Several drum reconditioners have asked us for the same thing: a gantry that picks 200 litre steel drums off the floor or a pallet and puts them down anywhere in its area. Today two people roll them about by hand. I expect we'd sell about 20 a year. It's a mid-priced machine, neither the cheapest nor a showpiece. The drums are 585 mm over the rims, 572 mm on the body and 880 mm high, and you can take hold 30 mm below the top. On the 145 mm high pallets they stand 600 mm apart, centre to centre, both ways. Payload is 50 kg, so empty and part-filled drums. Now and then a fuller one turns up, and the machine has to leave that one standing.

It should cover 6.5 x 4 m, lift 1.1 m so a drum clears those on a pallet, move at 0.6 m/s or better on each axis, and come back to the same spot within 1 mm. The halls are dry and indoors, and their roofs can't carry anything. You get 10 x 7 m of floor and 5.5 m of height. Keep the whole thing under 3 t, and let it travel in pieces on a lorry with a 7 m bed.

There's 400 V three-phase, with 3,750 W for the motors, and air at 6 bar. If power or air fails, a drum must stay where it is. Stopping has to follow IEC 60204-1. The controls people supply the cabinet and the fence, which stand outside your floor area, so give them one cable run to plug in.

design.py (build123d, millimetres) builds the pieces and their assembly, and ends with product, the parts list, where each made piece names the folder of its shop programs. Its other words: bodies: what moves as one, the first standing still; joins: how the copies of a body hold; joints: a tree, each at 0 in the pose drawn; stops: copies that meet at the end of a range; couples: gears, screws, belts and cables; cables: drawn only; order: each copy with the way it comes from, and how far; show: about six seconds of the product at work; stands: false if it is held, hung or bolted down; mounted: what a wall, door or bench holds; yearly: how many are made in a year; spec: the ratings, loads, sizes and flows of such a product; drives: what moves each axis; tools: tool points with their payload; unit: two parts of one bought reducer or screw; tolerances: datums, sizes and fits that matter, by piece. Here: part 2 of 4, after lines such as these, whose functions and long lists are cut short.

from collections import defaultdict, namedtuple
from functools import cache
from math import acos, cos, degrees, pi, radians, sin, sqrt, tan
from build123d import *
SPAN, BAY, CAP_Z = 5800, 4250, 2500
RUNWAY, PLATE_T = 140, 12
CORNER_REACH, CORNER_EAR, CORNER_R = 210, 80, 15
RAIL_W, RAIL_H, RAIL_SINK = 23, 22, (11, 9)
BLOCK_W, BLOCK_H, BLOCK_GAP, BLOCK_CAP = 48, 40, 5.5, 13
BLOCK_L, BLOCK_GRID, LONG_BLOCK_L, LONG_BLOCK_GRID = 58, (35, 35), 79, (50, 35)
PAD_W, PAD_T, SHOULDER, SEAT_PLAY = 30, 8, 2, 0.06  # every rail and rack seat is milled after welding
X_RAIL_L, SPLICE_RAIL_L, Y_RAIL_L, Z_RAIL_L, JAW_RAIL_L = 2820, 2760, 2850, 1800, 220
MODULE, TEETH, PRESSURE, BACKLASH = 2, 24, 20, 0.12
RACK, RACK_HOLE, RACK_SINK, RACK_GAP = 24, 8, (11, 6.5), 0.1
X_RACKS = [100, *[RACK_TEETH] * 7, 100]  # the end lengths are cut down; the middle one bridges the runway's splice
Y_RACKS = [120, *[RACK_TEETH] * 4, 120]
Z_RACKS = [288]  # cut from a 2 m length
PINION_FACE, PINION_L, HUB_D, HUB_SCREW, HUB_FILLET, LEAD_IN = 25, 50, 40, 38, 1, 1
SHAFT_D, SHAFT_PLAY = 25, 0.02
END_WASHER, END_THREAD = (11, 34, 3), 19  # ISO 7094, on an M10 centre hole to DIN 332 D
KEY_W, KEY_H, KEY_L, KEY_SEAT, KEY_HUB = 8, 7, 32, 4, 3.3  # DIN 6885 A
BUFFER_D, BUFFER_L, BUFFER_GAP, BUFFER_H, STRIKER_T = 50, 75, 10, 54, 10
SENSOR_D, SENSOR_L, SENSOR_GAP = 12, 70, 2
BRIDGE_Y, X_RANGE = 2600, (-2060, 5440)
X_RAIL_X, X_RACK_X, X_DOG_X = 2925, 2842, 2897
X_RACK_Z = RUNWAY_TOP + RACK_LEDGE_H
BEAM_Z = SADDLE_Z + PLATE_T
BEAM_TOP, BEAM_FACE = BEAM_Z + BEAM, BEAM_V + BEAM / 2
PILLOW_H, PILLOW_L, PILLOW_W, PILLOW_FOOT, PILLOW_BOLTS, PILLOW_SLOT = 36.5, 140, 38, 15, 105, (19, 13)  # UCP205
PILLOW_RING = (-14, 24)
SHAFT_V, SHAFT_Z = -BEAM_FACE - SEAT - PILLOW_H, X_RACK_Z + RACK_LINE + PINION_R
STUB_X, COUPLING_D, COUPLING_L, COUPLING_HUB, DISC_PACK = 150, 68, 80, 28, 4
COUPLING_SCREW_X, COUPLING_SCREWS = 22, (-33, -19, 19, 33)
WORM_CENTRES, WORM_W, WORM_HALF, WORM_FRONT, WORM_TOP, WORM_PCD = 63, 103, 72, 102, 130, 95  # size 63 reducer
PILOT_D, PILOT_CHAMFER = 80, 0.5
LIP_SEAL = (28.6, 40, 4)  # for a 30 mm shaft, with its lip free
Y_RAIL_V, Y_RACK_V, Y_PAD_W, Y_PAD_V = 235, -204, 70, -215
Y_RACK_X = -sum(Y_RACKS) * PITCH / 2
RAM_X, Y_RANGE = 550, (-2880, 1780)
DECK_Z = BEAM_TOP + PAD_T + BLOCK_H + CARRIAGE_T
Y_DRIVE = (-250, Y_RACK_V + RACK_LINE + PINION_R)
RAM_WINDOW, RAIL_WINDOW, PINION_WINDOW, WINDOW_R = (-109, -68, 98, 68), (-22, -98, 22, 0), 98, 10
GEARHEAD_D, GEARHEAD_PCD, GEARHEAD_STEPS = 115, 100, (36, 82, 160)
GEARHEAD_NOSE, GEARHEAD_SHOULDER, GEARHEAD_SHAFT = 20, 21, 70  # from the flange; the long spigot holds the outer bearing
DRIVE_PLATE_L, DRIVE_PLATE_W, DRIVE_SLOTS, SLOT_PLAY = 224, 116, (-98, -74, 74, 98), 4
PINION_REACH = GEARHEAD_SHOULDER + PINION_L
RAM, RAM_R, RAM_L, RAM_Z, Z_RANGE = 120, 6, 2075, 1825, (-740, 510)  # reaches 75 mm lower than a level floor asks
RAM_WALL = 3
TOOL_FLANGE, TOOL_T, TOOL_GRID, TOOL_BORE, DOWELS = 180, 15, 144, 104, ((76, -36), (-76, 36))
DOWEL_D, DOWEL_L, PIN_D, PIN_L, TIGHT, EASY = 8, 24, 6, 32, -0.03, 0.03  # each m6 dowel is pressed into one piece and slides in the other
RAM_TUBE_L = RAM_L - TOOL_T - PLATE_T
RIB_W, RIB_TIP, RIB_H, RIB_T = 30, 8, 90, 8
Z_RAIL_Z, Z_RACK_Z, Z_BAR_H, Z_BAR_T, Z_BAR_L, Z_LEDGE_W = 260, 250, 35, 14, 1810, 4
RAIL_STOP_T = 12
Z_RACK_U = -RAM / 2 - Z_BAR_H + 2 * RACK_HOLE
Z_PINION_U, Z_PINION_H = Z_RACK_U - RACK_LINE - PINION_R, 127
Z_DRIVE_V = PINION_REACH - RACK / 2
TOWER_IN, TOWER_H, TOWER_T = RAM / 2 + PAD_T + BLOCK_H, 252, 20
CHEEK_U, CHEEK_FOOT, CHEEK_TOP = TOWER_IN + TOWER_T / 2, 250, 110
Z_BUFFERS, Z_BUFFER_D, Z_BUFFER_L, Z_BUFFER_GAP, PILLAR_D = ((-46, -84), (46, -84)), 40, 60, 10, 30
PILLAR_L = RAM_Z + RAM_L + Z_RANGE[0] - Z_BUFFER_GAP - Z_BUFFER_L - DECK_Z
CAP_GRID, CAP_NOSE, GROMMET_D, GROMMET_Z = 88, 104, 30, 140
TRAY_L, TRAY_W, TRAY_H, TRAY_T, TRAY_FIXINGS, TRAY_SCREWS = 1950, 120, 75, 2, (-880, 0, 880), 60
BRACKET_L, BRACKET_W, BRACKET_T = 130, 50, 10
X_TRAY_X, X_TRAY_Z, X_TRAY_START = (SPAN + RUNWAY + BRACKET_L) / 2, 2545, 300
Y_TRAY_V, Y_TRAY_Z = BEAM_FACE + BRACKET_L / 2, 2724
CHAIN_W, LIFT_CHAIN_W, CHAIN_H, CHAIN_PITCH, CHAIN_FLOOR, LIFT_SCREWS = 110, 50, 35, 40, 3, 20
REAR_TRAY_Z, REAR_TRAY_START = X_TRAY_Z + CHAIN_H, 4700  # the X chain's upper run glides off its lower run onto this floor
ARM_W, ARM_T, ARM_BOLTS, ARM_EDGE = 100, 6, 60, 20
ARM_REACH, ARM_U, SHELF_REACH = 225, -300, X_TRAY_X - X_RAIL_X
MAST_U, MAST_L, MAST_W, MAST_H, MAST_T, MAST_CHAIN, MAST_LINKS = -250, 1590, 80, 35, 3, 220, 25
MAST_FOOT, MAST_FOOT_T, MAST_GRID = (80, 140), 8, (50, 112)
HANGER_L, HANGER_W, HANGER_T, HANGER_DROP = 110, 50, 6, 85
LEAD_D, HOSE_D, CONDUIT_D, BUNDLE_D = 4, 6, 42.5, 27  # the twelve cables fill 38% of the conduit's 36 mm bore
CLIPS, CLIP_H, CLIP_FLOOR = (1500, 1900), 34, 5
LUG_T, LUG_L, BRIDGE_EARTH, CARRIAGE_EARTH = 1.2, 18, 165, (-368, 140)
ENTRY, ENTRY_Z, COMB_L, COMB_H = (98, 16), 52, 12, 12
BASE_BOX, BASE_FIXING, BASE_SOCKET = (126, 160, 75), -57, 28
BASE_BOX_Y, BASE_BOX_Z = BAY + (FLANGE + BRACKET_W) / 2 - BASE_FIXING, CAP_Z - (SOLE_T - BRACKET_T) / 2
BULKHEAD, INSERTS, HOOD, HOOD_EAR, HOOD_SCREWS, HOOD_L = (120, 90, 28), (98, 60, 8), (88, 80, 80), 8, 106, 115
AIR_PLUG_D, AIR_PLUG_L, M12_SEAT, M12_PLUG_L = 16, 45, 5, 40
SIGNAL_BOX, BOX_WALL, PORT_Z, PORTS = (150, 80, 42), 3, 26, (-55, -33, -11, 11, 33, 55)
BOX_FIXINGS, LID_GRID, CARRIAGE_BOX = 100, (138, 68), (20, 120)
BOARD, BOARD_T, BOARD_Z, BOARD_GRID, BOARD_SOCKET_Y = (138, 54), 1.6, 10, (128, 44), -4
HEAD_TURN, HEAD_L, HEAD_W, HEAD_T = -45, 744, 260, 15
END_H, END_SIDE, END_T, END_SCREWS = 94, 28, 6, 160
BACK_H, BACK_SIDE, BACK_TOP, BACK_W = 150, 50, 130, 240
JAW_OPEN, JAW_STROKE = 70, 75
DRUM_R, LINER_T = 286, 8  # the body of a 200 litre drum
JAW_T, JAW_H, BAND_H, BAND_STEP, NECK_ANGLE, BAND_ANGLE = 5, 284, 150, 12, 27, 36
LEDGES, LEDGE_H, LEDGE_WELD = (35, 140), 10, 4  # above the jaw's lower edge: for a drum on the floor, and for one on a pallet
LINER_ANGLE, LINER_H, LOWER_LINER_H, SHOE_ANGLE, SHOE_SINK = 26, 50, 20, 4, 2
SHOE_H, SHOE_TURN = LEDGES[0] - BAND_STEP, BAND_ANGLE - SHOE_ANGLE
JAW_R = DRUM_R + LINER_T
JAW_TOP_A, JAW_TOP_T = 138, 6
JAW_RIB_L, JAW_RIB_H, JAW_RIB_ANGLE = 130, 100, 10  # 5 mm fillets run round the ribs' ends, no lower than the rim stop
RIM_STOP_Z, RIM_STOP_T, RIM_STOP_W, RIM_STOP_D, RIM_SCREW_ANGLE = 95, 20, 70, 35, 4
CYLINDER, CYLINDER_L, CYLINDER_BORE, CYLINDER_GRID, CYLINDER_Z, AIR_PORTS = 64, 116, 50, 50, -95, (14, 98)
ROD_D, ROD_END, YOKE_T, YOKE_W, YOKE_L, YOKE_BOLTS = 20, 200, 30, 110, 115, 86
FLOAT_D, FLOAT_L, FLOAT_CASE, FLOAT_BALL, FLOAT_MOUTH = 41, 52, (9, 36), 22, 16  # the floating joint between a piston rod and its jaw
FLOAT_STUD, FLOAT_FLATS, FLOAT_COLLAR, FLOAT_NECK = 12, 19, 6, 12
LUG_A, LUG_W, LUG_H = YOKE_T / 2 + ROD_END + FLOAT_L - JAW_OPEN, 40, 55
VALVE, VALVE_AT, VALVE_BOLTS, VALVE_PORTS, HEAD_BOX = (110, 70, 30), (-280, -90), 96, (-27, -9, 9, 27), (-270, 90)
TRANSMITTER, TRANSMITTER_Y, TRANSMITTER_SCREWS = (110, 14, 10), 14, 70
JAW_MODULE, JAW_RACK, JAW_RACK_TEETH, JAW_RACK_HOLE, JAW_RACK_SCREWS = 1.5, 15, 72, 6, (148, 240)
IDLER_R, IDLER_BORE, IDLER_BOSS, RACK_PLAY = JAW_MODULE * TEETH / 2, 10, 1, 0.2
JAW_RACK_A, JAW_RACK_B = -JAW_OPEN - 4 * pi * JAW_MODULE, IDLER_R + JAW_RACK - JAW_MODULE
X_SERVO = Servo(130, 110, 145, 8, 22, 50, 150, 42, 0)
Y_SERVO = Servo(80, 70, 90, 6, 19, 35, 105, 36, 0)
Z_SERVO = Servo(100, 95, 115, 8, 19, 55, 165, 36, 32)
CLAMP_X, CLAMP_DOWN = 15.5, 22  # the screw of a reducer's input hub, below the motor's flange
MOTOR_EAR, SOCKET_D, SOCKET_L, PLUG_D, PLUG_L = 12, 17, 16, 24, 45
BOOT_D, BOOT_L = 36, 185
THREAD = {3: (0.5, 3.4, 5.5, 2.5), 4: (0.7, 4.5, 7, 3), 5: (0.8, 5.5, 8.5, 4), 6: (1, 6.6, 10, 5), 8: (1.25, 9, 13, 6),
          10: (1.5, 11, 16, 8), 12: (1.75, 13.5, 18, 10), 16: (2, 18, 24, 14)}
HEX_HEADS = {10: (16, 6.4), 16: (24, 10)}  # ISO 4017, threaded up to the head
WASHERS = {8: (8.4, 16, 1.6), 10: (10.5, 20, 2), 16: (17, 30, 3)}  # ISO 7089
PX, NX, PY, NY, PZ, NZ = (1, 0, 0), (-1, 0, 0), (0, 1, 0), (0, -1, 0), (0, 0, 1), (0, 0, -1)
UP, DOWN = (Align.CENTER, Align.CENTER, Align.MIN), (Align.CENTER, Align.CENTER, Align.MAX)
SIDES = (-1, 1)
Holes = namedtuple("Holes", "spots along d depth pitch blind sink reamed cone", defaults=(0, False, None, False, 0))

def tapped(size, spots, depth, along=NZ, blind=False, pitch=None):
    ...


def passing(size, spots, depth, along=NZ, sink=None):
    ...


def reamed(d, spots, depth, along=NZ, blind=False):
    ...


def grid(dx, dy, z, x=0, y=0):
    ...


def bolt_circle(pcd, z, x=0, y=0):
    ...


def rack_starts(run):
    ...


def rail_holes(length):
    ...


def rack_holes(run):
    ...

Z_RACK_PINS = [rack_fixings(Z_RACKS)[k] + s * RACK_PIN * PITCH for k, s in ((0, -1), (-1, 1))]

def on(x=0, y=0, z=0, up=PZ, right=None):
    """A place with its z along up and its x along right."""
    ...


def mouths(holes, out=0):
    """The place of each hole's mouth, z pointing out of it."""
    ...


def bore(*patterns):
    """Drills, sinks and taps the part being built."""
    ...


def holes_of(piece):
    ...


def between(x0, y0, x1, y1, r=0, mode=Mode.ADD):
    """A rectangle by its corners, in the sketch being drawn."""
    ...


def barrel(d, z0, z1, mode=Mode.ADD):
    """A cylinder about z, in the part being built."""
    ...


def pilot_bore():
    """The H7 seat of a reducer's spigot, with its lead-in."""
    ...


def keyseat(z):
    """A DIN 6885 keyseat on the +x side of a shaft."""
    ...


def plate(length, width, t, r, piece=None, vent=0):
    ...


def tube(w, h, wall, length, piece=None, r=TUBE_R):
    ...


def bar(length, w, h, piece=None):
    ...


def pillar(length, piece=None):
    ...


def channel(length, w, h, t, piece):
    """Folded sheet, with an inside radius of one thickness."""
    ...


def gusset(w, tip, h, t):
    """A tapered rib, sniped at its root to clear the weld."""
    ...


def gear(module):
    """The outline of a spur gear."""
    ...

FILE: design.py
@cache
def make_right_cheek():
    with BuildPart() as part:
        with BuildSketch():
            Polygon((-TOWER_IN, 0), (CHEEK_FOOT, 0), (CHEEK_FOOT, TOWER_T), (CHEEK_TOP, TOWER_H), (-TOWER_IN, TOWER_H), align=None)
        extrude(amount=TOWER_T)
        bore(*holes_of("right_cheek"))
    return part.part


@cache
def make_left_cheek():
    """Carries the Z drive on its rear edge, and is notched round its spigot and pinion."""
    back = Z_DRIVE_V - PLATE_T
    with BuildPart() as part:
        with BuildSketch():
            between(-TOWER_IN, 0, back, TOWER_H)
            with Locations((back, Z_PINION_H)):
                RectangleRounded(2 * PINION_REACH, PILOT_D + WINDOW_R, WINDOW_R, mode=Mode.SUBTRACT)
        extrude(amount=TOWER_T)
        bore(*holes_of("left_cheek"))
    return part.part


@cache
def make_drive_plate():
    """Pilots a gearhead; its slots set the pinion's backlash, and two dowels keep it."""
    with BuildPart() as part:
        with BuildSketch():
            RectangleRounded(DRIVE_PLATE_L, DRIVE_PLATE_W, 8)
            with Locations(*[(x, 0) for x in DRIVE_SLOTS]):
                SlotCenterToCenter(SLOT_PLAY, THREAD[8][1], rotation=90, mode=Mode.SUBTRACT)
        extrude(amount=PLATE_T)
        pilot_bore()
        bore(*holes_of("drive_plate"))
    return part.part


@cache
def make_buffer_pillar():
    return pillar(PILLAR_L, "buffer_pillar")


@cache
def make_mast():
    return channel(MAST_L, MAST_W, MAST_H, MAST_T, "mast")


@cache
def make_mast_foot():
    return plate(*MAST_FOOT, MAST_FOOT_T, 8, "mast_foot")


# Ram

@cache
def make_ram_tube():
    return tube(RAM, RAM, RAM_WALL, RAM_TUBE_L, "ram_tube", RAM_R)


@cache
def make_z_rail_pad():
    return bar(Z_RAIL_L, PAD_W, PAD_T + SHOULDER, "z_rail_pad")


@cache
def make_z_rack_bar():
    return bar(Z_BAR_L, Z_BAR_T, Z_BAR_H, "z_rack_bar")


@cache
def make_rail_stop():
    """Closes the foot of the ram's front rail."""
    return pillar(RAIL_STOP_T, "rail_stop")


@cache
def make_tool_flange():
    return plate(TOOL_FLANGE, TOOL_FLANGE, TOOL_T, 10, "tool_flange", TOOL_BORE)


@cache
def make_ram_lid():
    with BuildPart() as part:
        with BuildSketch():
            RectangleRounded(RAM, RAM, RAM_R)
            RectangleRounded(CHAIN_H + 2 * HANGER_T + 16, HANGER_W + 16, RAM_R, mode=Mode.SUBTRACT)
        extrude(amount=PLATE_T)
        bore(*holes_of("ram_lid"))
    return part.part


@cache
def make_ram_cap():
    """Its nose lands on the two buffers inside the tower if the ram overruns downward."""
    with BuildPart() as part:
        with BuildSketch():
            between(-RAM / 2, -CAP_NOSE, RAM / 2, RAM / 2, RAM_R)
            RectangleRounded(CHAIN_H + 2 * HANGER_T, HANGER_W + 16, RAM_R, mode=Mode.SUBTRACT)
        extrude(amount=PLATE_T)
        bore(*holes_of("ram_cap"))
    return part.part


@cache
def make_chain_hanger():
    return bar(HANGER_L, HANGER_W, HANGER_T, "chain_hanger")


# Head: the jaws' pieces are drawn about the axis of the drum that they hold

@cache
def make_head_plate():
    with BuildPart() as part:
        Box(HEAD_L, HEAD_W, HEAD_T, align=UP)
        bore(*holes_of("head_plate"))
    return part.part


def end_plate(side, depth, piece, top=0):
    half = HEAD_W / 2
    with BuildPart() as part:
        with BuildSketch():
            with BuildLine():
                Polyline((half, -side), (half, 0), (-half, 0), (-half, -side))
                ThreePointArc((-half, -side), (0, -depth), (half, -side))
            make_face()
            if top:
                between(-BACK_W / 2, -side, BACK_W / 2, top, CORNER_R)
        extrude(amount=END_T, dir=PZ)
        bore(*holes_of(piece))
    return part.part


@cache
def make_head_end_plate():
    return end_plate(END_SIDE, END_H, "head_end_plate")


@cache
def make_head_back_plate():
    """Stands up behind the valve and the signal box."""
    return end_plate(BACK_SIDE, BACK_H, "head_back_plate", BACK_TOP)


@cache
def make_cylinder_yoke():
    """The idler turns in its fork, whose cheeks keep the jaws' racks in mesh."""
    return bar(YOKE_T, YOKE_W, YOKE_L, "cylinder_yoke")


@cache
def make_jaw_top():
    radius = JAW_R + JAW_T
    half = radius * sin(radians(NECK_ANGLE))
    with BuildPart() as part:
        with BuildSketch():
            between(JAW_TOP_A, -half, 2 * radius, half)
            Circle(radius, mode=Mode.INTERSECT)
        extrude(amount=JAW_TOP_T)
        bore(*holes_of("jaw_top"))
    return part.part


@cache
def make_jaw_shell():
    """A T-shaped blank, rolled to the drum."""
    with BuildPart() as part:
        for angle, bottom, top in ((NECK_ANGLE, -JAW_H, 0), (BAND_ANGLE, BAND_STEP - JAW_H, BAND_H - JAW_H)):
            with BuildSketch(Plane.XZ.rotated((0, 0, -angle))):
                between(JAW_R, bottom, JAW_R + JAW_T, top)
            revolve(axis=Axis.Z, revolution_arc=2 * angle)
        bore(*holes_of("jaw_shell"))
    return part.part


@cache
def make_jaw_rib():
    return gusset(JAW_RIB_L, RIB_TIP, JAW_RIB_H, JAW_TOP_T)


@cache
def make_jaw_lug():
    with BuildPart() as part:
        with BuildSketch() as outline:
            between(-LUG_W / 2, -LUG_H, LUG_W / 2, 0)
            fillet(outline.vertices().group_by(Axis.Y)[0], CORNER_R)
        extrude(amount=PLATE_T)
        bore(*holes_of("jaw_lug"))
    return part.part


def lining(angle, height, piece=None):
    """A curved strip between the jaw's shell and the drum."""
    with BuildPart() as part:
        with BuildSketch(Plane.XZ.rotated((0, 0, -angle))):
            between(DRUM_R, 0, JAW_R, height)
        revolve(axis=Axis.Z, revolution_arc=2 * angle)
        bore(*holes_of(piece))
    return part.part


@cache
def make_rim_ledge():
    """The drum's rim rests on this steel strip; the liner under it only steadies the drum."""
    return lining(LINER_ANGLE, LEDGE_H)


@cache
def make_jaw_liner():
    return lining(LINER_ANGLE, LINER_H)


@cache
def make_lower_jaw_liner():
    return lining(LINER_ANGLE, LOWER_LINER_H)


@cache
def make_jaw_shoe():
    """A drum that stands aside meets this slippery tip first, and slides to the middle."""
    return lining(SHOE_ANGLE, SHOE_H, "jaw_shoe")


@cache
def make_rim_stop():
    with BuildPart() as part:
        with BuildSketch():
            between(JAW_R - RIM_STOP_D, -RIM_STOP_W / 2, 2 * JAW_R, RIM_STOP_W / 2)
            Circle(JAW_R, mode=Mode.INTERSECT)
        extrude(amount=RIM_STOP_T)
        bore(*holes_of("rim_stop"))
    return part.part


# Bought parts: their mounting faces have the usual catalogue sizes

BOUGHT_HOLES = {
    "block": tapped(6, grid(*BLOCK_GRID, BLOCK_H), 10),
    "long block": tapped(6, grid(*LONG_BLOCK_GRID, BLOCK_H), 10),
    "block front": tapped(3, [(BLOCK_L / 2, s * 17, 24) for s in SIDES], 8, NX),
    "block rear": tapped(3, [(-BLOCK_L / 2, s * 17, 24) for s in SIDES], 8, PX),
    "long block front": tapped(3, [(LONG_BLOCK_L / 2, s * 17, 24) for s in SIDES], 8, NX),
    "long block rear": tapped(3, [(-LONG_BLOCK_L / 2, s * 17, 24) for s in SIDES], 8, PX),
    "end cap": passing(3, [(BLOCK_CAP, s * 17, 24) for s in SIDES], BLOCK_CAP, NX, (6, 2)),
    "pillow": passing(10, [(PILLOW_FOOT - PILLOW_H, s * PILLOW_BOLTS / 2, 0) for s in SIDES], PILLOW_FOOT, NX),
    "insert": tapped(6, [(18, 0, 19)], 6, NX),
    "coupling heads": passing(6, [(COUPLING_SCREW_X, 10, z) for z in COUPLING_SCREWS], 9, NY),
    "coupling": tapped(6, [(COUPLING_SCREW_X, -1, z) for z in COUPLING_SCREWS], 13, NY),
    "worm side": tapped(8, [(WORM_W / 2, y, z) for y, z, _ in bolt_circle(WORM_PCD, 0)], 16, NX),
    "worm motor": tapped(X_SERVO.bolt, bolt_circle(X_SERVO.pcd, WORM_TOP, 0, -WORM_CENTRES), 16),
    **{f"{name} hub": tapped(4, [(CLAMP_X, 0.75, top - CLAMP_DOWN)], 14, PY) for name, top in (("worm", WORM_TOP), ("sun", GEARHEAD_STEPS[2]))},
    **{f"{name} hub head": passing(4, [(CLAMP_X, -6, top - CLAMP_DOWN)], 6, PY) for name, top in (("worm", WORM_TOP), ("sun", GEARHEAD_STEPS[2]))},
    "gearhead": tapped(10, bolt_circle(GEARHEAD_PCD, 0), 21, PZ),
    "gearhead shaft": tapped(10, [(0, 0, -GEARHEAD_SHAFT)], END_THREAD, PZ),
    "Z rack pins": reamed(PIN_D + EASY, [(x, -RACK / 2, RACK_HOLE) for x in Z_RACK_PINS], RACK, PY),
    "jaw rack": passing(5, [(a - JAW_RACK_A, JAW_RACK / 2, JAW_RACK_HOLE) for a in JAW_RACK_SCREWS], JAW_RACK, NY),
    "Y adapter": tapped(Y_SERVO.bolt, bolt_circle(Y_SERVO.pcd, GEARHEAD_STEPS[2]), 16),
    "Z adapter": tapped(Z_SERVO.bolt, bolt_circle(Z_SERVO.pcd, GEARHEAD_STEPS[2]), 16),
    "plug": tapped(SOCKET_D, [(0, 0, 0)], 10, PZ, pitch=1),
    "chain": passing(5, grid(0, TRAY_SCREWS, CHAIN_FLOOR), CHAIN_FLOOR),
    "lift chain": passing(5, grid(0, LIFT_SCREWS, CHAIN_FLOOR), CHAIN_FLOOR),
    "cylinder": passing(6, grid(CYLINDER_GRID, CYLINDER_GRID, CYLINDER_L), CYLINDER_L),
    "cylinder side": tapped(3, [(-CYLINDER / 2, TRANSMITTER_Y, (CYLINDER_L + s * TRANSMITTER_SCREWS) / 2) for s in SIDES], 8, PX),
    "transmitter": passing(3, grid(TRANSMITTER_SCREWS, 0, TRANSMITTER[2]), TRANSMITTER[2]),
    "rod": tapped(10, [(0, 0, ROD_END)], 16),
    "floating socket": tapped(10, [(0, 0, FLOAT_L)], 15),
    "valve": passing(4, grid(VALVE_BOLTS, 0, VALVE[2]), VALVE[2]),
    "box floor": passing(4, grid(BOX_FIXINGS, 0, BOX_WALL), BOX_WALL),
    "box board": tapped(3, grid(*BOARD_GRID, BOARD_Z), 8),
    "box lid": tapped(4, grid(*LID_GRID, SIGNAL_BOX[2]), 10),
    "box sockets": tapped(12, [(x, -SIGNAL_BOX[1] / 2, PORT_Z) for x in PORTS], 2 * BOX_WALL, PY, pitch=1.5),
    "lid": passing(4, grid(*LID_GRID, BOX_WALL), BOX_WALL),
    "base floor": passing(5, grid(TRAY_SCREWS, 0, BOX_WALL, 0, BASE_FIXING), BOX_WALL),
    "base box": tapped(4, grid(BASE_BOX[0] - 12, BASE_BOX[1] - 12, BASE_BOX[2]), 10),
    "base lid": passing(4, grid(BASE_BOX[0] - 12, BASE_BOX[1] - 12, BOX_WALL), BOX_WALL),
    "clip": passing(6, [(0, 0, CLIP_H)], CLIP_H, sink=(11, CLIP_H - CLIP_FLOOR)),
    "lug": passing(6, [(0, 0, LUG_T)], LUG_T),
    "hood": passing(6, grid(HOOD_SCREWS, 0, HOOD_EAR), HOOD_EAR),
    "bulkhead": tapped(6, grid(HOOD_SCREWS, 0, -BULKHEAD[2], 0, BASE_SOCKET), 15, PZ),
    "M12 plug": tapped(12, [(0, 0, 0)], 9, PZ, pitch=1),
}
BLOCK_FACES = ("", " front", " rear")
BOARD_HOLES = Holes(grid(*BOARD_GRID, BOARD_T), NZ, 3.2, BOARD_T)

# The lines in the energy chains lie side by side, 1 mm apart: diameter, and place across the chain
LINES = {"X encoder": 6, "X power": 9, "X front limit": 4, "X rear limit": 4, "bridge earth": 4, "carriage earth": 4, "Y power": 8, "Y encoder": 6,
         "head signals": 6, "air": 8, "carriage signals": 6, "Z power": 10, "Z encoder": 6}
WIDTHS = [d + 1 for d in LINES.values()]
LANES = {line: (d, sum(WIDTHS[:k]) + (WIDTHS[k] - sum(WIDTHS)) / 2) for k, (line, d) in enumerate(LINES.items())}
ENTRY_PLACE = on(0, -BASE_BOX[1] / 2, ENTRY_Z, NY, PX)


@cache
def make_signal_board():
    with BuildPart() as part:
        with BuildSketch():
            Rectangle(*BOARD)
        extrude(amount=BOARD_T)
        bore(BOARD_HOLES)
    return part.part


def rail_section(play=0, mode=Mode.ADD):
    half, waist = RAIL_W / 2 + play, RAIL_W / 2 - 3.5 + play
    side = [(half, 0), (half, 7), (waist, 10), (waist, 13), (half, 16.5), (half, RAIL_H - 2), (half - 2, RAIL_H + play)]
    Polygon(*side, *[(-y, z) for y, z in side[::-1]], align=None, mode=mode)


def rail(length, lead_in=0):
    with BuildPart() as part:
        with BuildSketch(Plane.YZ):
            rail_section()
        extrude(amount=length)
        if lead_in:
            chamfer(part.faces().sort_by(Axis.X)[-1].edges(), lead_in)
        bore(rail_holes(length))
    return part.part


@cache
def make_x_rail():
    return rail(X_RAIL_L, LEAD_IN)


@cache
def make_splice_rail():
    return rail(SPLICE_RAIL_L)


@cache
def make_y_rail():
    return rail(Y_RAIL_L, LEAD_IN)


@cache
def make_z_rail():
    return rail(Z_RAIL_L, LEAD_IN)


@cache
def make_jaw_rail():
    return rail(JAW_RAIL_L, LEAD_IN)


def guide_block(length, kind):
    with BuildPart() as part:
        with BuildSketch(Plane.YZ):
            between(-BLOCK_W / 2, BLOCK_GAP, BLOCK_W / 2, BLOCK_H)
            rail_section(0.04, Mode.SUBTRACT)
        extrude(amount=length / 2, both=True)
        bore(*[BOUGHT_HOLES[kind + face] for face in BLOCK_FACES])
    return part.part


@cache
def make_guide_block():
    return guide_block(BLOCK_L, "block")


@cache
def make_long_guide_block():
    return guide_block(LONG_BLOCK_L, "long block")


@cache
def make_block_end_cap():
    """Ball return, wiper and grease nipple."""
    with BuildPart() as part:
        with BuildSketch(Plane.YZ):
            between(0.5 - BLOCK_W / 2, BLOCK_GAP, BLOCK_W / 2 - 0.5, BLOCK_H - 1)
            rail_section(0.3, Mode.SUBTRACT)
        extrude(amount=BLOCK_CAP)
        with Locations(on(BLOCK_CAP, 0, BLOCK_H - 10, PX)):
            Cylinder(3.5, 10, align=UP)
        bore(BOUGHT_HOLES["end cap"])
    return part.part


def rack(teeth, *holes, module=MODULE, size=RACK):
    pitch, slope, root = pi * module, tan(radians(PRESSURE)), size - 2.25 * module
    foot, tip = pitch / 4 + 1.25 * module * slope, pitch / 4 - module * slope
    tooth = ((foot, root), (tip, size), (-tip, size), (-foot, root))
    with BuildPart() as part:
        with BuildSketch(Plane.XZ.offset(-size / 2)):
            Polygon((0, root), (0, 0), (teeth * pitch - RACK_GAP, 0), (teeth * pitch - RACK_GAP, root),
                    *[((k - 0.5) * pitch + x, z) for k in range(teeth, 0, -1) for x, z in tooth], align=None)
        extrude(amount=size)
        bore(*holes)
    return part.part


def rack_set(run):
    """Matched lengths, butted with a tooth gauge."""
    lengths = {teeth: rack(teeth, rack_holes([teeth])).solid() for teeth in set(run)}
    return Compound([Pos(x, 0, 0) * lengths[teeth] for teeth, x in zip(run, rack_starts(run))])


@cache
def make_x_rack():
    return rack_set(X_RACKS)


@cache
def make_y_rack():
    return rack_set(Y_RACKS)


@cache
def make_z_rack():
    return rack(*Z_RACKS, rack_holes(Z_RACKS), BOUGHT_HOLES["Z rack pins"])


@cache
def make_jaw_rack():
    return rack(JAW_RACK_TEETH, BOUGHT_HOLES["jaw rack"], module=JAW_MODULE, size=JAW_RACK)


@cache
def make_idler():
    with BuildPart() as part:
        extrude(gear(JAW_MODULE), JAW_RACK, dir=PZ)
        barrel(2 * IDLER_BORE, 0.05 - IDLER_BOSS, 0)
        barrel(IDLER_BORE + 0.04, -IDLER_BOSS, JAW_RACK, Mode.SUBTRACT)
    return part.part


@cache
def make_shoulder_screw():
    """ISO 7379; the shoulder stands on z = 0."""
    top = IDLER_BOSS + JAW_RACK + 0.2
    with BuildPart() as part:
        barrel(8, -13, 0)
        barrel(IDLER_BORE - SHAFT_PLAY, 0, top)
        barrel(16, top, top + 7)
        hexagon(5, top + 3, top + 7, Mode.SUBTRACT)
    return part.part


@cache
def make_key():
    with BuildPart() as part:
        with BuildSketch():
            SlotOverall(KEY_L, KEY_W)
        extrude(amount=KEY_H)
    return part.part


@cache
def make_pillow_block():
    with BuildPart() as part:
        with BuildSketch(Plane.YZ.offset(-PILLOW_H)):
            RectangleRounded(PILLOW_L, PILLOW_W, 12)
        extrude(amount=PILLOW_FOOT)
        with BuildSketch():
            Circle(35)
            Polygon((0, 35), (-PILLOW_H, 42), (-PILLOW_H, -42), (0, -35), align=None)
        extrude(amount=13, both=True)
        with Locations(on(34, up=PX)):
            Cylinder(3.5, 11, align=UP)  # grease nipple
        barrel(36.06, -20, 20, Mode.SUBTRACT)
        barrel(44.06, -5.03, 5.03, Mode.SUBTRACT)
        with BuildSketch(Plane.YZ.offset(-PILLOW_H)):  # the slots set the pinion's backlash
            with GridLocations(PILLOW_BOLTS, 0, 2, 1):
                SlotOverall(*PILLOW_SLOT)
        extrude(amount=PILLOW_FOOT, mode=Mode.SUBTRACT)
    return part.part


@cache
def make_pillow_inner_ring():
    with BuildPart() as part:
        barrel(36, *PILLOW_RING)
        barrel(44, -5, 5)
        barrel(SHAFT_D, *PILLOW_RING, Mode.SUBTRACT)
        bore(BOUGHT_HOLES["insert"])
    return part.part

@cache
def make_coupling():
    inner = COUPLING_L / 2 - COUPLING_HUB
    with BuildPart() as part:
        barrel(COUPLING_D, inner, COUPLING_L / 2)
        barrel(SHAFT_D, inner, COUPLING_L / 2, Mode.SUBTRACT)
        chamfer(part.edges().filter_by(GeomType.CIRCLE).group_by(Axis.Z)[-1], LEAD_IN)
        Box(COUPLING_D, 2, COUPLING_L, align=(Align.MIN, Align.CENTER, Align.CENTER), mode=Mode.SUBTRACT)
        barrel(COUPLING_D, 0, inner - DISC_PACK)
        barrel(COUPLING_D - 2 * DISC_PACK, 0, inner)
        barrel(SHAFT_D + 6, 0, inner, Mode.SUBTRACT)
        mirror(about=Plane.XY)
        with Locations(*mouths(BOUGHT_HOLES["coupling heads"])):
            Cylinder(5.5, 25, align=UP, mode=Mode.SUBTRACT)
        bore(BOUGHT_HOLES["coupling heads"], BOUGHT_HOLES["coupling"])
    return part.part


def ring(bore_d, d, width):
    with BuildPart() as part:
        barrel(d, 0, width)
        barrel(bore_d, 0, width, Mode.SUBTRACT)
    return part.part


@cache
def make_worm_housing():
    with BuildPart() as part:
        with BuildSketch(Plane.YZ):
            between(-WORM_FRONT, -WORM_HALF, WORM_HALF, WORM_HALF, 10)
        extrude(amount=WORM_W / 2, both=True)
        with BuildSketch(Plane.YZ.offset(WORM_W / 2), Plane.YZ.offset(-WORM_W / 2)):  # webbed sides
            between(8 - WORM_FRONT, 8 - WORM_HALF, WORM_HALF - 8, WORM_HALF - 8, 6)
            Circle(57, mode=Mode.SUBTRACT)
        extrude(amount=12, both=True, mode=Mode.SUBTRACT)
        with BuildSketch(Plane.XZ.offset(WORM_FRONT)):  # cooling ribs
            with GridLocations(17, 0, 5, 1):
                Rectangle(11, 116)
        extrude(amount=-5, mode=Mode.SUBTRACT)
        with Locations(on(up=PX)):
            Cylinder((PILOT_D - SHAFT_PLAY) / 2, WORM_W + 10)
        with Locations((0, -WORM_CENTRES, 0)):
            barrel(76, WORM_HALF, WORM_TOP)
        with BuildSketch(Plane.XY.offset(WORM_TOP)):
            with Locations((0, -WORM_CENTRES)):
                RectangleRounded(X_SERVO.flange, X_SERVO.flange, 10)
        extrude(amount=-16)
        with Locations(on(up=PX)):
            for d, width in ((110, 44), (62, 76), (40, 2 * WORM_W)):
                Cylinder(d / 2, width, mode=Mode.SUBTRACT)
        with Locations((0, -WORM_CENTRES, 0)):
            barrel(47, -62, WORM_TOP, Mode.SUBTRACT)
            barrel(X_SERVO.pilot, WORM_TOP - 5, WORM_TOP, Mode.SUBTRACT)
            key_way_in("worm")
        bore(BOUGHT_HOLES["worm side"], BOUGHT_HOLES["worm motor"])
    return part.part


@cache
def make_worm_wheel():
    """The wheel at its pitch circle, on the through shaft"""
    with BuildPart() as part:
        for d, length in ((SHAFT_D - SHAFT_PLAY, 2 * STUB_X), (29.96, WORM_W + 12), (40, 43.9), (100, 28)):
            Cylinder(d / 2, length)
    return part.part


def clamp_hub(name, d, z0, z1):
    """The slit bore that grips a motor's shaft."""
    barrel(d, z0, z1, Mode.SUBTRACT)
    with Locations((0, 0, z1)):
        Box(d * 2, 1.5, z1 - z0, align=(Align.MIN, Align.CENTER, Align.MAX), mode=Mode.SUBTRACT)
    key_way_in(name)
    bore(BOUGHT_HOLES[f"{name} hub"], BOUGHT_HOLES[f"{name} hub head"])


def key_way_in(name):
    """Room for the hub screw's head and its key."""
    with Locations(*mouths(BOUGHT_HOLES[f"{name} hub head"])):
        Cylinder(4, 60, align=UP, mode=Mode.SUBTRACT)


@cache
def make_worm():
    with BuildPart() as part:
        barrel(19.96, -61, 70)
        barrel(25, -47.95, 47.95)
        barrel(42, 70, WORM_TOP - 8)
        clamp_hub("worm", X_SERVO.shaft, 76, WORM_TOP - 8)
    return part.part


@cache
def make_wheel_bearing():
    return ring(30, 62, 16)


@cache
def make_wheel_seal():
    return ring(*LIP_SEAL)


@cache
def make_worm_bearing():
    return ring(20, 47, 14)


@cache
def make_gearhead_flange():
    with BuildPart() as part:
        barrel(GEARHEAD_D, 0, GEARHEAD_STEPS[0])
        barrel(PILOT_D - SHAFT_PLAY, -GEARHEAD_NOSE, 0)
        chamfer(part.edges().sort_by(Axis.Z)[0], LEAD_IN)
        barrel(62, LIP_SEAL[2] - GEARHEAD_NOSE, GEARHEAD_STEPS[0], Mode.SUBTRACT)
        barrel(40, -GEARHEAD_NOSE, 0, Mode.SUBTRACT)
        bore(BOUGHT_HOLES["gearhead"])
    return part.part


@cache
def make_gearhead_ring():
    return ring(90, GEARHEAD_D, GEARHEAD_STEPS[1] - GEARHEAD_STEPS[0])


@cache
def make_gearhead_bearing():
    return ring(30, 62, 16)


@cache
def make_gearhead_seal():
    return ring(*LIP_SEAL)


@cache
def make_gearhead_input_bearing():
    return ring(40, 62, 12)


@cache
def make_planet_carrier():
    """Output shaft, carrier and three planets at their pitch circles"""
    with BuildPart() as part:
        barrel(SHAFT_D - SHAFT_PLAY, -GEARHEAD_SHAFT, -GEARHEAD_SHOULDER)
        chamfer(part.edges().sort_by(Axis.Z)[0], LEAD_IN)
        barrel(29.96, -GEARHEAD_SHOULDER, 35)
        barrel(38, 0.05, 17.95)  # spacer between the bearings
        barrel(38, 34.05, 38)
        barrel(80, 38, 50)
        with PolarLocations(25, 3):
            barrel(12, 50, 78)
            barrel(39.6, 52, 76)
        keyseat(PINION_L / 2 - PINION_REACH)
        bore(BOUGHT_HOLES["gearhead shaft"])
    return part.part


@cache
def make_sun_shaft():
    with BuildPart() as part:
        barrel(10, 52, 86)
        barrel(39.96, 86, GEARHEAD_STEPS[2] - 8)
        clamp_hub("sun", Z_SERVO.shaft, 102, GEARHEAD_STEPS[2] - 8)
    return part.part


def adapter(servo, holes):
    _, z0, z1 = GEARHEAD_STEPS
    with BuildPart() as part:
        barrel(GEARHEAD_D, z0, z0 + 20)
        with BuildSketch(Plane.XY.offset(z0 + 20)):
            RectangleRounded(GEARHEAD_D + 1, GEARHEAD_D + 1, 16)
        extrude(amount=z1 - z0 - 20)
        barrel(62, z0, z1, Mode.SUBTRACT)
        barrel(servo.pilot, z1 - 5, z1, Mode.SUBTRACT)
        key_way_in("sun")
        bore(holes)
    return part.part


@cache
def make_y_motor_adapter():
    return adapter(Y_SERVO, BOUGHT_HOLES["Y adapter"])


@cache
def make_z_motor_adapter():
    return adapter(Z_SERVO, BOUGHT_HOLES["Z adapter"])


def motor_holes(servo):
    return passing(servo.bolt, bolt_circle(servo.pcd, MOTOR_EAR), MOTOR_EAR)


def cap_size(servo):
    return min(servo.flange - 20, 84)


def sockets(servo):
    """The mouths of the power socket and the encoder socket."""
    return [(servo.flange / 2 + SOCKET_L, 0, servo.body - 35), (cap_size(servo) / 2 + SOCKET_L, 0, servo.body + servo.cap / 2)]


def stack(servo):
    """Where the laminations begin and end."""
    return 28, servo.body - 28 - servo.brake


def motor_frame(servo):
    with BuildPart() as part:
        with BuildSketch():
            RectangleRounded(servo.flange, servo.flange, 6)
        extrude(amount=servo.body)
        with BuildSketch(Plane.XY.offset(MOTOR_EAR)):  # the corners are fluted for the screws
            relief = servo.flange - servo.pcd / sqrt(2) + THREAD[servo.bolt][2] + 3
            with GridLocations(servo.flange, servo.flange, 2, 2):
                RectangleRounded(relief, relief, 6)
        extrude(amount=servo.body, mode=Mode.SUBTRACT)
        barrel(servo.pilot - SHAFT_PLAY, -3, 0)
        with Locations(on(*sockets(servo)[0], up=PX)):
            Cylinder(SOCKET_D / 2, SOCKET_L, align=DOWN)
        barrel(servo.flange - 12, 16, servo.body - 16, Mode.SUBTRACT)
        barrel(42, 2, servo.body - 2, Mode.SUBTRACT)
        barrel(servo.shaft + 1, -3, servo.body, Mode.SUBTRACT)
        bore(motor_holes(servo))
    return part.part


def stator(servo):
    z0, z1 = stack(servo)
    return ring(servo.flange / 2 + 1, servo.flange - 12, z1 - z0)


def rotor(servo):
    with BuildPart() as part:
        barrel(servo.shaft - SHAFT_PLAY, -servo.shaft_l, 0)
        chamfer(part.edges().sort_by(Axis.Z)[0], LEAD_IN)
        barrel(19.96, 0, servo.body - 3)
        barrel(25, 14.05, servo.body - 14.05)
        barrel(servo.flange / 2, *stack(servo))
        barrel(8, servo.body - 3, servo.body + 18)
    return part.part


def encoder_cap(servo):
    with BuildPart() as part:
        with BuildSketch(Plane.XY.offset(servo.body)):
            RectangleRounded(cap_size(servo), cap_size(servo), cap_size(servo) * 0.34)
        extrude(amount=servo.cap)
        chamfer(part.edges().group_by(Axis.Z)[-1], 3)
        with Locations(on(*sockets(servo)[1], up=PX)):
            Cylinder(SOCKET_D / 2, SOCKET_L + 1, align=DOWN)
        barrel(52, servo.body, servo.body + servo.cap - 4, Mode.SUBTRACT)
    return part.part


@cache
def make_x_motor_frame():
    return motor_frame(X_SERVO)


@cache
def make_x_stator():
    return stator(X_SERVO)


@cache
def make_x_rotor():
    return rotor(X_SERVO)


@cache
def make_x_encoder_cap():
    return encoder_cap(X_SERVO)


@cache
def make_y_motor_frame():
    return motor_frame(Y_SERVO)


@cache
def make_y_stator():
    return stator(Y_SERVO)


@cache
def make_y_rotor():
    return rotor(Y_SERVO)


@cache
def make_y_encoder_cap():
    return encoder_cap(Y_SERVO)


@cache
def make_z_motor_frame():
    return motor_frame(Z_SERVO)


@cache
def make_z_stator():
    return stator(Z_SERVO)


@cache
def make_z_rotor():
    return rotor(Z_SERVO)


@cache
def make_z_encoder_cap():
    return encoder_cap(Z_SERVO)


@cache
def make_motor_bearing():
    return ring(20, 42, 12)


@cache
def make_encoder():
    return ring(8.1, 46, 22)


@cache
def make_z_brake():
    return ring(25.2, Z_SERVO.flange - 12, Z_SERVO.brake)


def plug(d, length, *holes):
    with BuildPart() as part:
        barrel(d, 0, length / 3)
        barrel(d - 4, length / 3, length)
        chamfer(part.edges().sort_by(Axis.Z)[-1], 3)
        bore(*holes)
    return part.part


@cache
def make_motor_plug():
    return plug(PLUG_D, PLUG_L, BOUGHT_HOLES["plug"])


@cache
def make_booted_plug():
    return plug(BOOT_D, BOOT_L, BOUGHT_HOLES["plug"])


@cache
def make_conduit_plug():
    """The hood of the modular connector, with its conduit fitting."""
    with BuildPart() as part:
        with BuildSketch():
            RectangleRounded(*BULKHEAD[:2], 6)
        extrude(amount=HOOD_EAR)
        with BuildSketch():
            RectangleRounded(*HOOD[:2], 10)
        extrude(amount=HOOD[2])
        chamfer(part.edges().group_by(Axis.Z)[-1], 6)
        barrel(CONDUIT_D + 12, HOOD[2], HOOD_L)
        bore(BOUGHT_HOLES["hood"])
    return part.part


@cache
def make_air_plug():
    with BuildPart() as part:
        barrel(AIR_PLUG_D - 4, 0, AIR_PLUG_L / 2)
        barrel(AIR_PLUG_D, AIR_PLUG_L / 2, AIR_PLUG_L)
        barrel(5, 0, AIR_PLUG_L, Mode.SUBTRACT)
    return part.part


def buffer(d, length, stud):
    with BuildPart() as part:
        barrel(d, 0, length)
        fillet(part.edges().sort_by(Axis.Z)[-1], 4)
        barrel(stud, -12, 0)
    return part.part


@cache
def make_buffer():
    return buffer(BUFFER_D, BUFFER_L, 10)


@cache
def make_ram_buffer():
    return buffer(Z_BUFFER_D, Z_BUFFER_L, 8)


@cache
def make_earth_lug():
    with BuildPart() as part:
        with BuildSketch():
            Circle(6)
            between(0, -3, LUG_L / 2, 3)
        extrude(amount=LUG_T)
        with Locations(on(LUG_L, 0, 3.2, PX)):
            Cylinder(2.8, 11, align=DOWN)
        bore(BOUGHT_HOLES["lug"])
    return part.part


@cache
def make_conduit_clip():
    with BuildPart() as part:
        with BuildSketch(Plane.YZ):
            between(-CONDUIT_D / 2 - 4, 0, CONDUIT_D / 2 + 4, CLIP_H + 10, 3)
            with Locations((0, CLIP_H)):
                Circle(CONDUIT_D / 2, mode=Mode.SUBTRACT)
        extrude(amount=10, both=True)
        bore(BOUGHT_HOLES["clip"])
    return part.part


@cache
def make_cable_entry():
    """A split rubber strip that sits in the base box's wall and grips each line."""
    with BuildPart() as part:
        Box(*ENTRY, BOX_WALL, align=DOWN)
        with Locations((0, 0, 1), (0, 0, -BOX_WALL - 1)):
            Box(ENTRY[0] + 5, ENTRY[1] + 6, 2)
        for d, lane in [LANES[line] for line in LINES if line != "air"]:
            bore(Holes([(lane, 0, 2)], NZ, d, BOX_WALL + 4))
    return part.part


@cache
def make_proximity_sensor():
    """The sensing face is at z = 0."""
    with BuildPart() as part:
        barrel(SENSOR_D, 0, SENSOR_L)
        barrel(7, SENSOR_L, SENSOR_L + 5)
    return part.part


@cache
def make_drum_sensor():
    return make_proximity_sensor()


@cache
def make_position_transmitter():
    """Reads the piston's magnet over the whole stroke."""
    with BuildPart() as part:
        Box(*TRANSMITTER, align=UP)
        bore(BOUGHT_HOLES["transmitter"])
    return part.part


def chain_length(links):
    return (links + 0.5) * CHAIN_PITCH + CHAIN_H / 2


def chain(width, links, holes):
    """An end bracket with the straight links next to it; the rest of the chain is among the cables"""
    with BuildPart() as part:
        Box(CHAIN_PITCH, width, CHAIN_FLOOR, align=UP)
        with BuildSketch(Plane.XZ.offset(width / 2 - 5), Plane.XZ.offset(-width / 2)):
            between(-CHAIN_PITCH / 2, 0, CHAIN_PITCH / 2, CHAIN_H)
            between(0, 6, (links + 0.5) * CHAIN_PITCH, CHAIN_H - 6)
            with Locations(*[((k + 0.5) * CHAIN_PITCH, CHAIN_H / 2) for k in range(links + 1)]):
                Circle(CHAIN_H / 2)
        extrude(amount=5)
        with Locations(*[((k + 1) * CHAIN_PITCH, 0, z) for k in range(links) for z in (6, CHAIN_H - 6)]):
            Box(14, width - 2, 4)
        with Locations((-(CHAIN_PITCH + COMB_L) / 2, 0, 0)):  # the comb that the lines are tied to
            Box(COMB_L, width - 10, CHAIN_FLOOR, align=UP)
            with GridLocations(0, 10, width // 10 - 1, 1):
                Box(COMB_L, 6, COMB_H, align=UP)
        bore(holes)
    return part.part


@cache
def make_chain_end():
    return chain(CHAIN_W, 1, BOUGHT_HOLES["chain"])


@cache
def make_mast_chain():
    return chain(LIFT_CHAIN_W, MAST_LINKS, BOUGHT_HOLES["lift chain"])


@cache
def make_ram_chain_end():
    return chain(LIFT_CHAIN_W, 1, BOUGHT_HOLES["lift chain"])


def enclosure(size):
    """An open die-cast box with a post in each corner, in the part being built."""
    with BuildSketch() as outside:
        RectangleRounded(*size[:2], 5)
    extrude(outside.sketch, size[2])
    with BuildSketch(Plane.XY.offset(BOX_WALL)) as inside:
        Rectangle(size[0] - 2 * BOX_WALL, size[1] - 2 * BOX_WALL)
        with GridLocations(*size[:2], 2, 2):
            RectangleRounded(22, 22, 4, mode=Mode.SUBTRACT)
    extrude(inside.sketch, size[2], mode=Mode.SUBTRACT)


@cache
def make_signal_box():
    with BuildPart() as part:
        enclosure(SIGNAL_BOX)
        with Locations((0, 1.5 * BOX_WALL - SIGNAL_BOX[1] / 2, 0)):
            Box(SIGNAL_BOX[0] - 20, BOX_WALL, SIGNAL_BOX[2], align=UP)
        with GridLocations(*BOARD_GRID, 2, 2):
            Cylinder(3.5, BOARD_Z, align=UP)
        bore(*[BOUGHT_HOLES[k] for k in ("box floor", "box board", "box lid", "box sockets")])
    return part.part


def lid(size, holes):
    with BuildPart() as part:
        with BuildSketch():
            RectangleRounded(*size[:2], 5)
        extrude(amount=BOX_WALL)
        bore(holes)
    return part.part


@cache
def make_signal_box_lid():
    return lid(SIGNAL_BOX, BOUGHT_HOLES["lid"])


@cache
def make_base_box():
    """With its entry slot, and the modular connector's bulkhead housing and inserts in its floor."""
    with BuildPart() as part:
        enclosure(BASE_BOX)
        with Locations((0, BASE_SOCKET, 0)):
            Box(*INSERTS, align=UP)
            Box(*BULKHEAD, align=DOWN)
        with Locations(ENTRY_PLACE):
            Box(*ENTRY, BOX_WALL, align=DOWN, mode=Mode.SUBTRACT)
        bore(*[BOUGHT_HOLES[k] for k in ("base floor", "base box", "bulkhead")], passing(6, [(0, BASE_FIXING, BOX_WALL)], BOX_WALL))
    return part.part


@cache
def make_base_box_lid():
    return lid(BASE_BOX, BOUGHT_HOLES["base lid"])


def hexagon(flats, z0, z1, mode=Mode.ADD):
    with BuildSketch(Plane.XY.offset(z0)) as outline:
        RegularPolygon(flats / 2, 6, major_radius=False)
    extrude(outline.sketch, z1 - z0, mode=mode)


@cache
def make_panel_socket():
    with BuildPart() as part:
        barrel(12, -8, M12_SEAT + BOUGHT_HOLES["M12 plug"].depth)
        hexagon(15, 0, 4)
        barrel(6.5, -8, M12_PLUG_L, Mode.SUBTRACT)
    return part.part


@cache
def make_sensor_plug():
    return plug(18, M12_PLUG_L, BOUGHT_HOLES["M12 plug"], Holes([(0, 0, 0)], PZ, 6.5, M12_PLUG_L))


@cache
def make_socket_cap():
    with BuildPart() as part:
        barrel(16, 0, 12)
        bore(BOUGHT_HOLES["M12 plug"])
    return part.part


@cache
def make_grommet():
    with BuildPart() as part:
        barrel(GROMMET_D, 0, 2)
        barrel(GROMMET_D - 5, -RAM_WALL, 0)
        barrel(GROMMET_D - 2, -RAM_WALL - 2, -RAM_WALL)
        chamfer(part.edges().sort_by(Axis.Z)[0], 1.5)
        barrel(GROMMET_D - 10, -RAM_WALL - 2, 2, Mode.SUBTRACT)
    return part.part


@cache
def make_cylinder_body():
    with BuildPart() as part:
        with BuildSketch():
            RectangleRounded(CYLINDER, CYLINDER, 6)
        extrude(amount=CYLINDER_L)
        with Locations(*[on(CYLINDER / 2, 0, z, up=PX) for z in AIR_PORTS]):
            Cylinder(7, 18, align=UP)  # push-in flow controls
            Cylinder(2, 36, mode=Mode.SUBTRACT)
        barrel(CYLINDER_BORE, 8, 28 + JAW_STROKE, Mode.SUBTRACT)
        barrel(ROD_D + 0.06, 8, CYLINDER_L, Mode.SUBTRACT)
        bore(BOUGHT_HOLES["cylinder"], BOUGHT_HOLES["cylinder side"])
    return part.part


@cache
def make_piston_rod():
    with BuildPart() as part:
        barrel(CYLINDER_BORE - 0.06, 8 + JAW_STROKE, 28 + JAW_STROKE)
        barrel(ROD_D, 8 + JAW_STROKE, ROD_END)
        bore(BOUGHT_HOLES["rod"])
    return part.part


@cache
def make_floating_stud():
    """Its collar bears on the piston rod's end, at z = 0."""
    centre = sum(FLOAT_CASE) / 2
    with BuildPart() as part:
        barrel(BOUGHT_HOLES["rod"].d, -FLOAT_STUD, 0)
        hexagon(FLOAT_FLATS, 0, FLOAT_COLLAR)
        barrel(FLOAT_NECK, FLOAT_COLLAR, centre)
        with Locations((0, 0, centre)):
            Sphere(FLOAT_BALL / 2)
    return part.part


@cache
def make_floating_socket():
    """Keeps the jaw's tilt and offset off the rod; the ball's seat, which slides sideways in the case, is drawn as one with it"""
    centre = sum(FLOAT_CASE) / 2
    with BuildPart() as part:
        barrel(FLOAT_D, *FLOAT_CASE)
        hexagon(FLOAT_FLATS, FLOAT_CASE[1], FLOAT_L)
        barrel(FLOAT_MOUTH, 0, centre, Mode.SUBTRACT)
        with Locations((0, 0, centre)):
            Sphere(FLOAT_BALL / 2 + SHAFT_PLAY, mode=Mode.SUBTRACT)
        bore(BOUGHT_HOLES["floating socket"])
    return part.part


@cache
def make_valve_block():
    """Manifold with check valves, a valve with two solenoids, and a pressure switch."""
    with BuildPart() as part:
        Box(*VALVE, align=UP)
        with Locations((0, -14, VALVE[2])):
            Box(76, 32, 36, align=UP)
            with GridLocations(46, 0, 2, 1):
                Box(28, 28, 72, align=UP)
        with Locations((-20, 20, VALVE[2])):
            Box(30, 26, 40, align=UP)
        with Locations(*[on(x, -VALVE[1] / 2, VALVE[2] / 2, up=NY) for x in VALVE_PORTS], on(VALVE[0] / 2, 16, VALVE[2] / 2, up=PX)):
            Cylinder(7, 18, align=UP)
        bore(BOUGHT_HOLES["valve"])
    return part.part


@cache
def make_cap_screw(size, length):
    head, key = THREAD[size][2:]
    with BuildPart() as part:
        barrel(size, -length, 0)
        barrel(head, 0, size)
        hexagon(key, 0.45 * size, size, Mode.SUBTRACT)
    return part.part


@cache
def make_hex_bolt(size=10, length=25):
    flats, head = HEX_HEADS[size]
    with BuildPart() as part:
        barrel(size, -length, 0)
        hexagon(flats, 0, head)
    return part.part


def button_screw(size, length, head, key):
    """ISO 7380."""
    with BuildPart() as part:
        barrel(size, -length, 0)
        barrel(head, 0, 0.55 * size)
        fillet(part.edges().sort_by(Axis.Z)[-1], 0.48 * size)
        hexagon(key, 0.14 * size, 0.55 * size, Mode.SUBTRACT)
    return part.part


@cache
def make_button_screw():
    """Low enough for a chain's crossbars to pass."""
    return button_screw(5, 8, 9.5, 3)


@cache
def make_end_screw():
    return button_screw(10, 20, 17.5, 6)


@cache
def make_end_washer():
    return ring(*END_WASHER)


@cache
def make_countersunk_screw():
    with BuildPart() as part:
        barrel(4, -10, 0)
        Cone(2, 4.48, 2.48, align=DOWN)
        hexagon(2.5, -1.8, 0, Mode.SUBTRACT)
    return part.part


@cache
def make_set_screw():
    with BuildPart() as part:
        barrel(6, -6, 0)
        hexagon(3, -2.3, 0, Mode.SUBTRACT)
    return part.part


def nut(size, flats, height, collar=0):
    with BuildPart() as part:
        hexagon(flats, 0, height)
        barrel(0.93 * flats, 0, height + collar)
        barrel(size, 0, height + collar, Mode.SUBTRACT)
    return part.part


@cache
def make_lock_nut_m5():
    return nut(5, 8, 4.7, 1.5)


@cache
def make_sensor_nut():
    return nut(12, 18, 6)


@cache
def make_washer_m8():
    return ring(*WASHERS[8])


@cache
def make_washer_m10():
    return ring(*WASHERS[10])


@cache
def make_washer_m16():
    return ring(*WASHERS[16])


@cache
def make_dowel(d=DOWEL_D, length=DOWEL_L):
    with BuildPart() as part:
        barrel(d, 0, length)
        chamfer(part.edges().filter_by(GeomType.CIRCLE), d / 10)
    return part.part


# Where each copy goes, what carries it, and the order in which the gantry is built

places = defaultdict(list)
bodies = {name: [] for name in ("frame", "bridge", "cross shaft", "X rotor", "carriage", "Y pinion", "Y rotor",
                                "ram", "Z pinion", "Z rotor", "far jaw", "near jaw", "idler")}
joins, order, groups, named = [], [], [], defaultdict(list)

BRIDGE = Pos(0, BRIDGE_Y, 0)
SHAFT = BRIDGE * Pos(0, SHAFT_V, SHAFT_Z)
WORM_AXIS = SHAFT * Pos(0, -WORM_CENTRES, 0)
DECK = Pos(RAM_X, BRIDGE_Y, DECK_Z)
TOWER_WALLS = {"tower_front": DECK * on(0, -TOWER_IN, 0, NY, PX), "right_cheek": DECK * on(TOWER_IN, up=PX, right=PY)}
TOOL = Pos(RAM_X, BRIDGE_Y, RAM_Z)
HEAD = TOOL * Rot(0, 0, HEAD_TURN)
JAWS = {"far jaw": -1, "near jaw": 1}
GEARHEADS = {"Y": DECK * Pos(*Y_DRIVE, PLATE_T), "Z": DECK * on(Z_PINION_U, Z_DRIVE_V, Z_PINION_H, PY, PZ)}
MOTORS = {"X": (X_SERVO, SHAFT * Pos(0, -WORM_CENTRES, WORM_TOP)),
          "Y": (Y_SERVO, GEARHEADS["Y"] * on(z=GEARHEAD_STEPS[2], right=NX)),
          "Z": (Z_SERVO, GEARHEADS["Z"] * on(z=GEARHEAD_STEPS[2], right=PY))}
RACK_RUNS = {"X": on(-X_RACK_X, BAY, X_RACK_Z, right=PY),
             "Y": BRIDGE * on(Y_RACK_X, Y_RACK_V, BEAM_TOP + PAD_T + RACK / 2, PY, PX),
             "Z": TOOL * on(Z_RACK_U, 0, Z_RACK_Z, NX, PZ)}
X_TRAYS = [(y + TRAY_L * k, z) for y, z in ((X_TRAY_START, X_TRAY_Z), (REAR_TRAY_START, REAR_TRAY_Z)) for k in (0.5, 1.5)]
RAMP = on(X_TRAY_X, REAR_TRAY_START - BRACKET_W / 2, REAR_TRAY_Z, right=NY)
IDLER = HEAD * Pos(0, 0, -HEAD_T - BLOCK_H)
MAST = DECK * on(MAST_U, 0, MAST_FOOT_T, PX, PZ)
CHAIN_ENDS = {"X fixed": on(X_TRAY_X, X_TRAYS[1][0] + TRAY_FIXINGS[2], X_TRAY_Z + TRAY_T, right=NY),
              "X moving": BRIDGE * on(X_TRAY_X, 0, BEAM_Z + ARM_T, right=NY),
              "Y fixed": BRIDGE * on(0, Y_TRAY_V, Y_TRAY_Z + TRAY_T, right=NX),
              "Y moving": DECK * on(ARM_U, Y_TRAY_V, ARM_T, right=NX),
              "Z fixed": MAST * Pos(MAST_CHAIN, 0, MAST_T),
              "Z moving": TOOL * on(CHAIN_H / 2, 0, RAM_L + PLATE_T - HANGER_DROP, NX, PZ)}
BOXES = {"carriage": DECK * on(*CARRIAGE_BOX, right=NX), "ram": HEAD * Pos(*HEAD_BOX)}
CONDUIT_PLUG = on(X_TRAY_X, BASE_BOX_Y + BASE_SOCKET, BASE_BOX_Z - BULKHEAD[2], NZ)
CABINET_PLUG = on(3800, 4380, BULKHEAD[1] / 2, NX, PY)
AIR_PLUG = on(3700, 4290, AIR_PLUG_D / 2, NX)
EARTHS = {"frame": on(X_TRAY_X, BASE_BOX_Y + BASE_FIXING, BASE_BOX_Z + BOX_WALL, right=PY),
          "bridge": BRIDGE * Pos(X_RAIL_X, BRIDGE_EARTH, BEAM_Z), "carriage": DECK * on(*CARRIAGE_EARTH, right=PY)}


def point(place, x=0, y=0, z=0):
    return (place * Pos(x, y, z)).position


def heading(place, way=PZ):
    return tuple(round(c, 6) + 0.0 for c in point(place, *way) - place.position)


def listed(vector):
    return [round(c, 3) + 0.0 for c in vector]
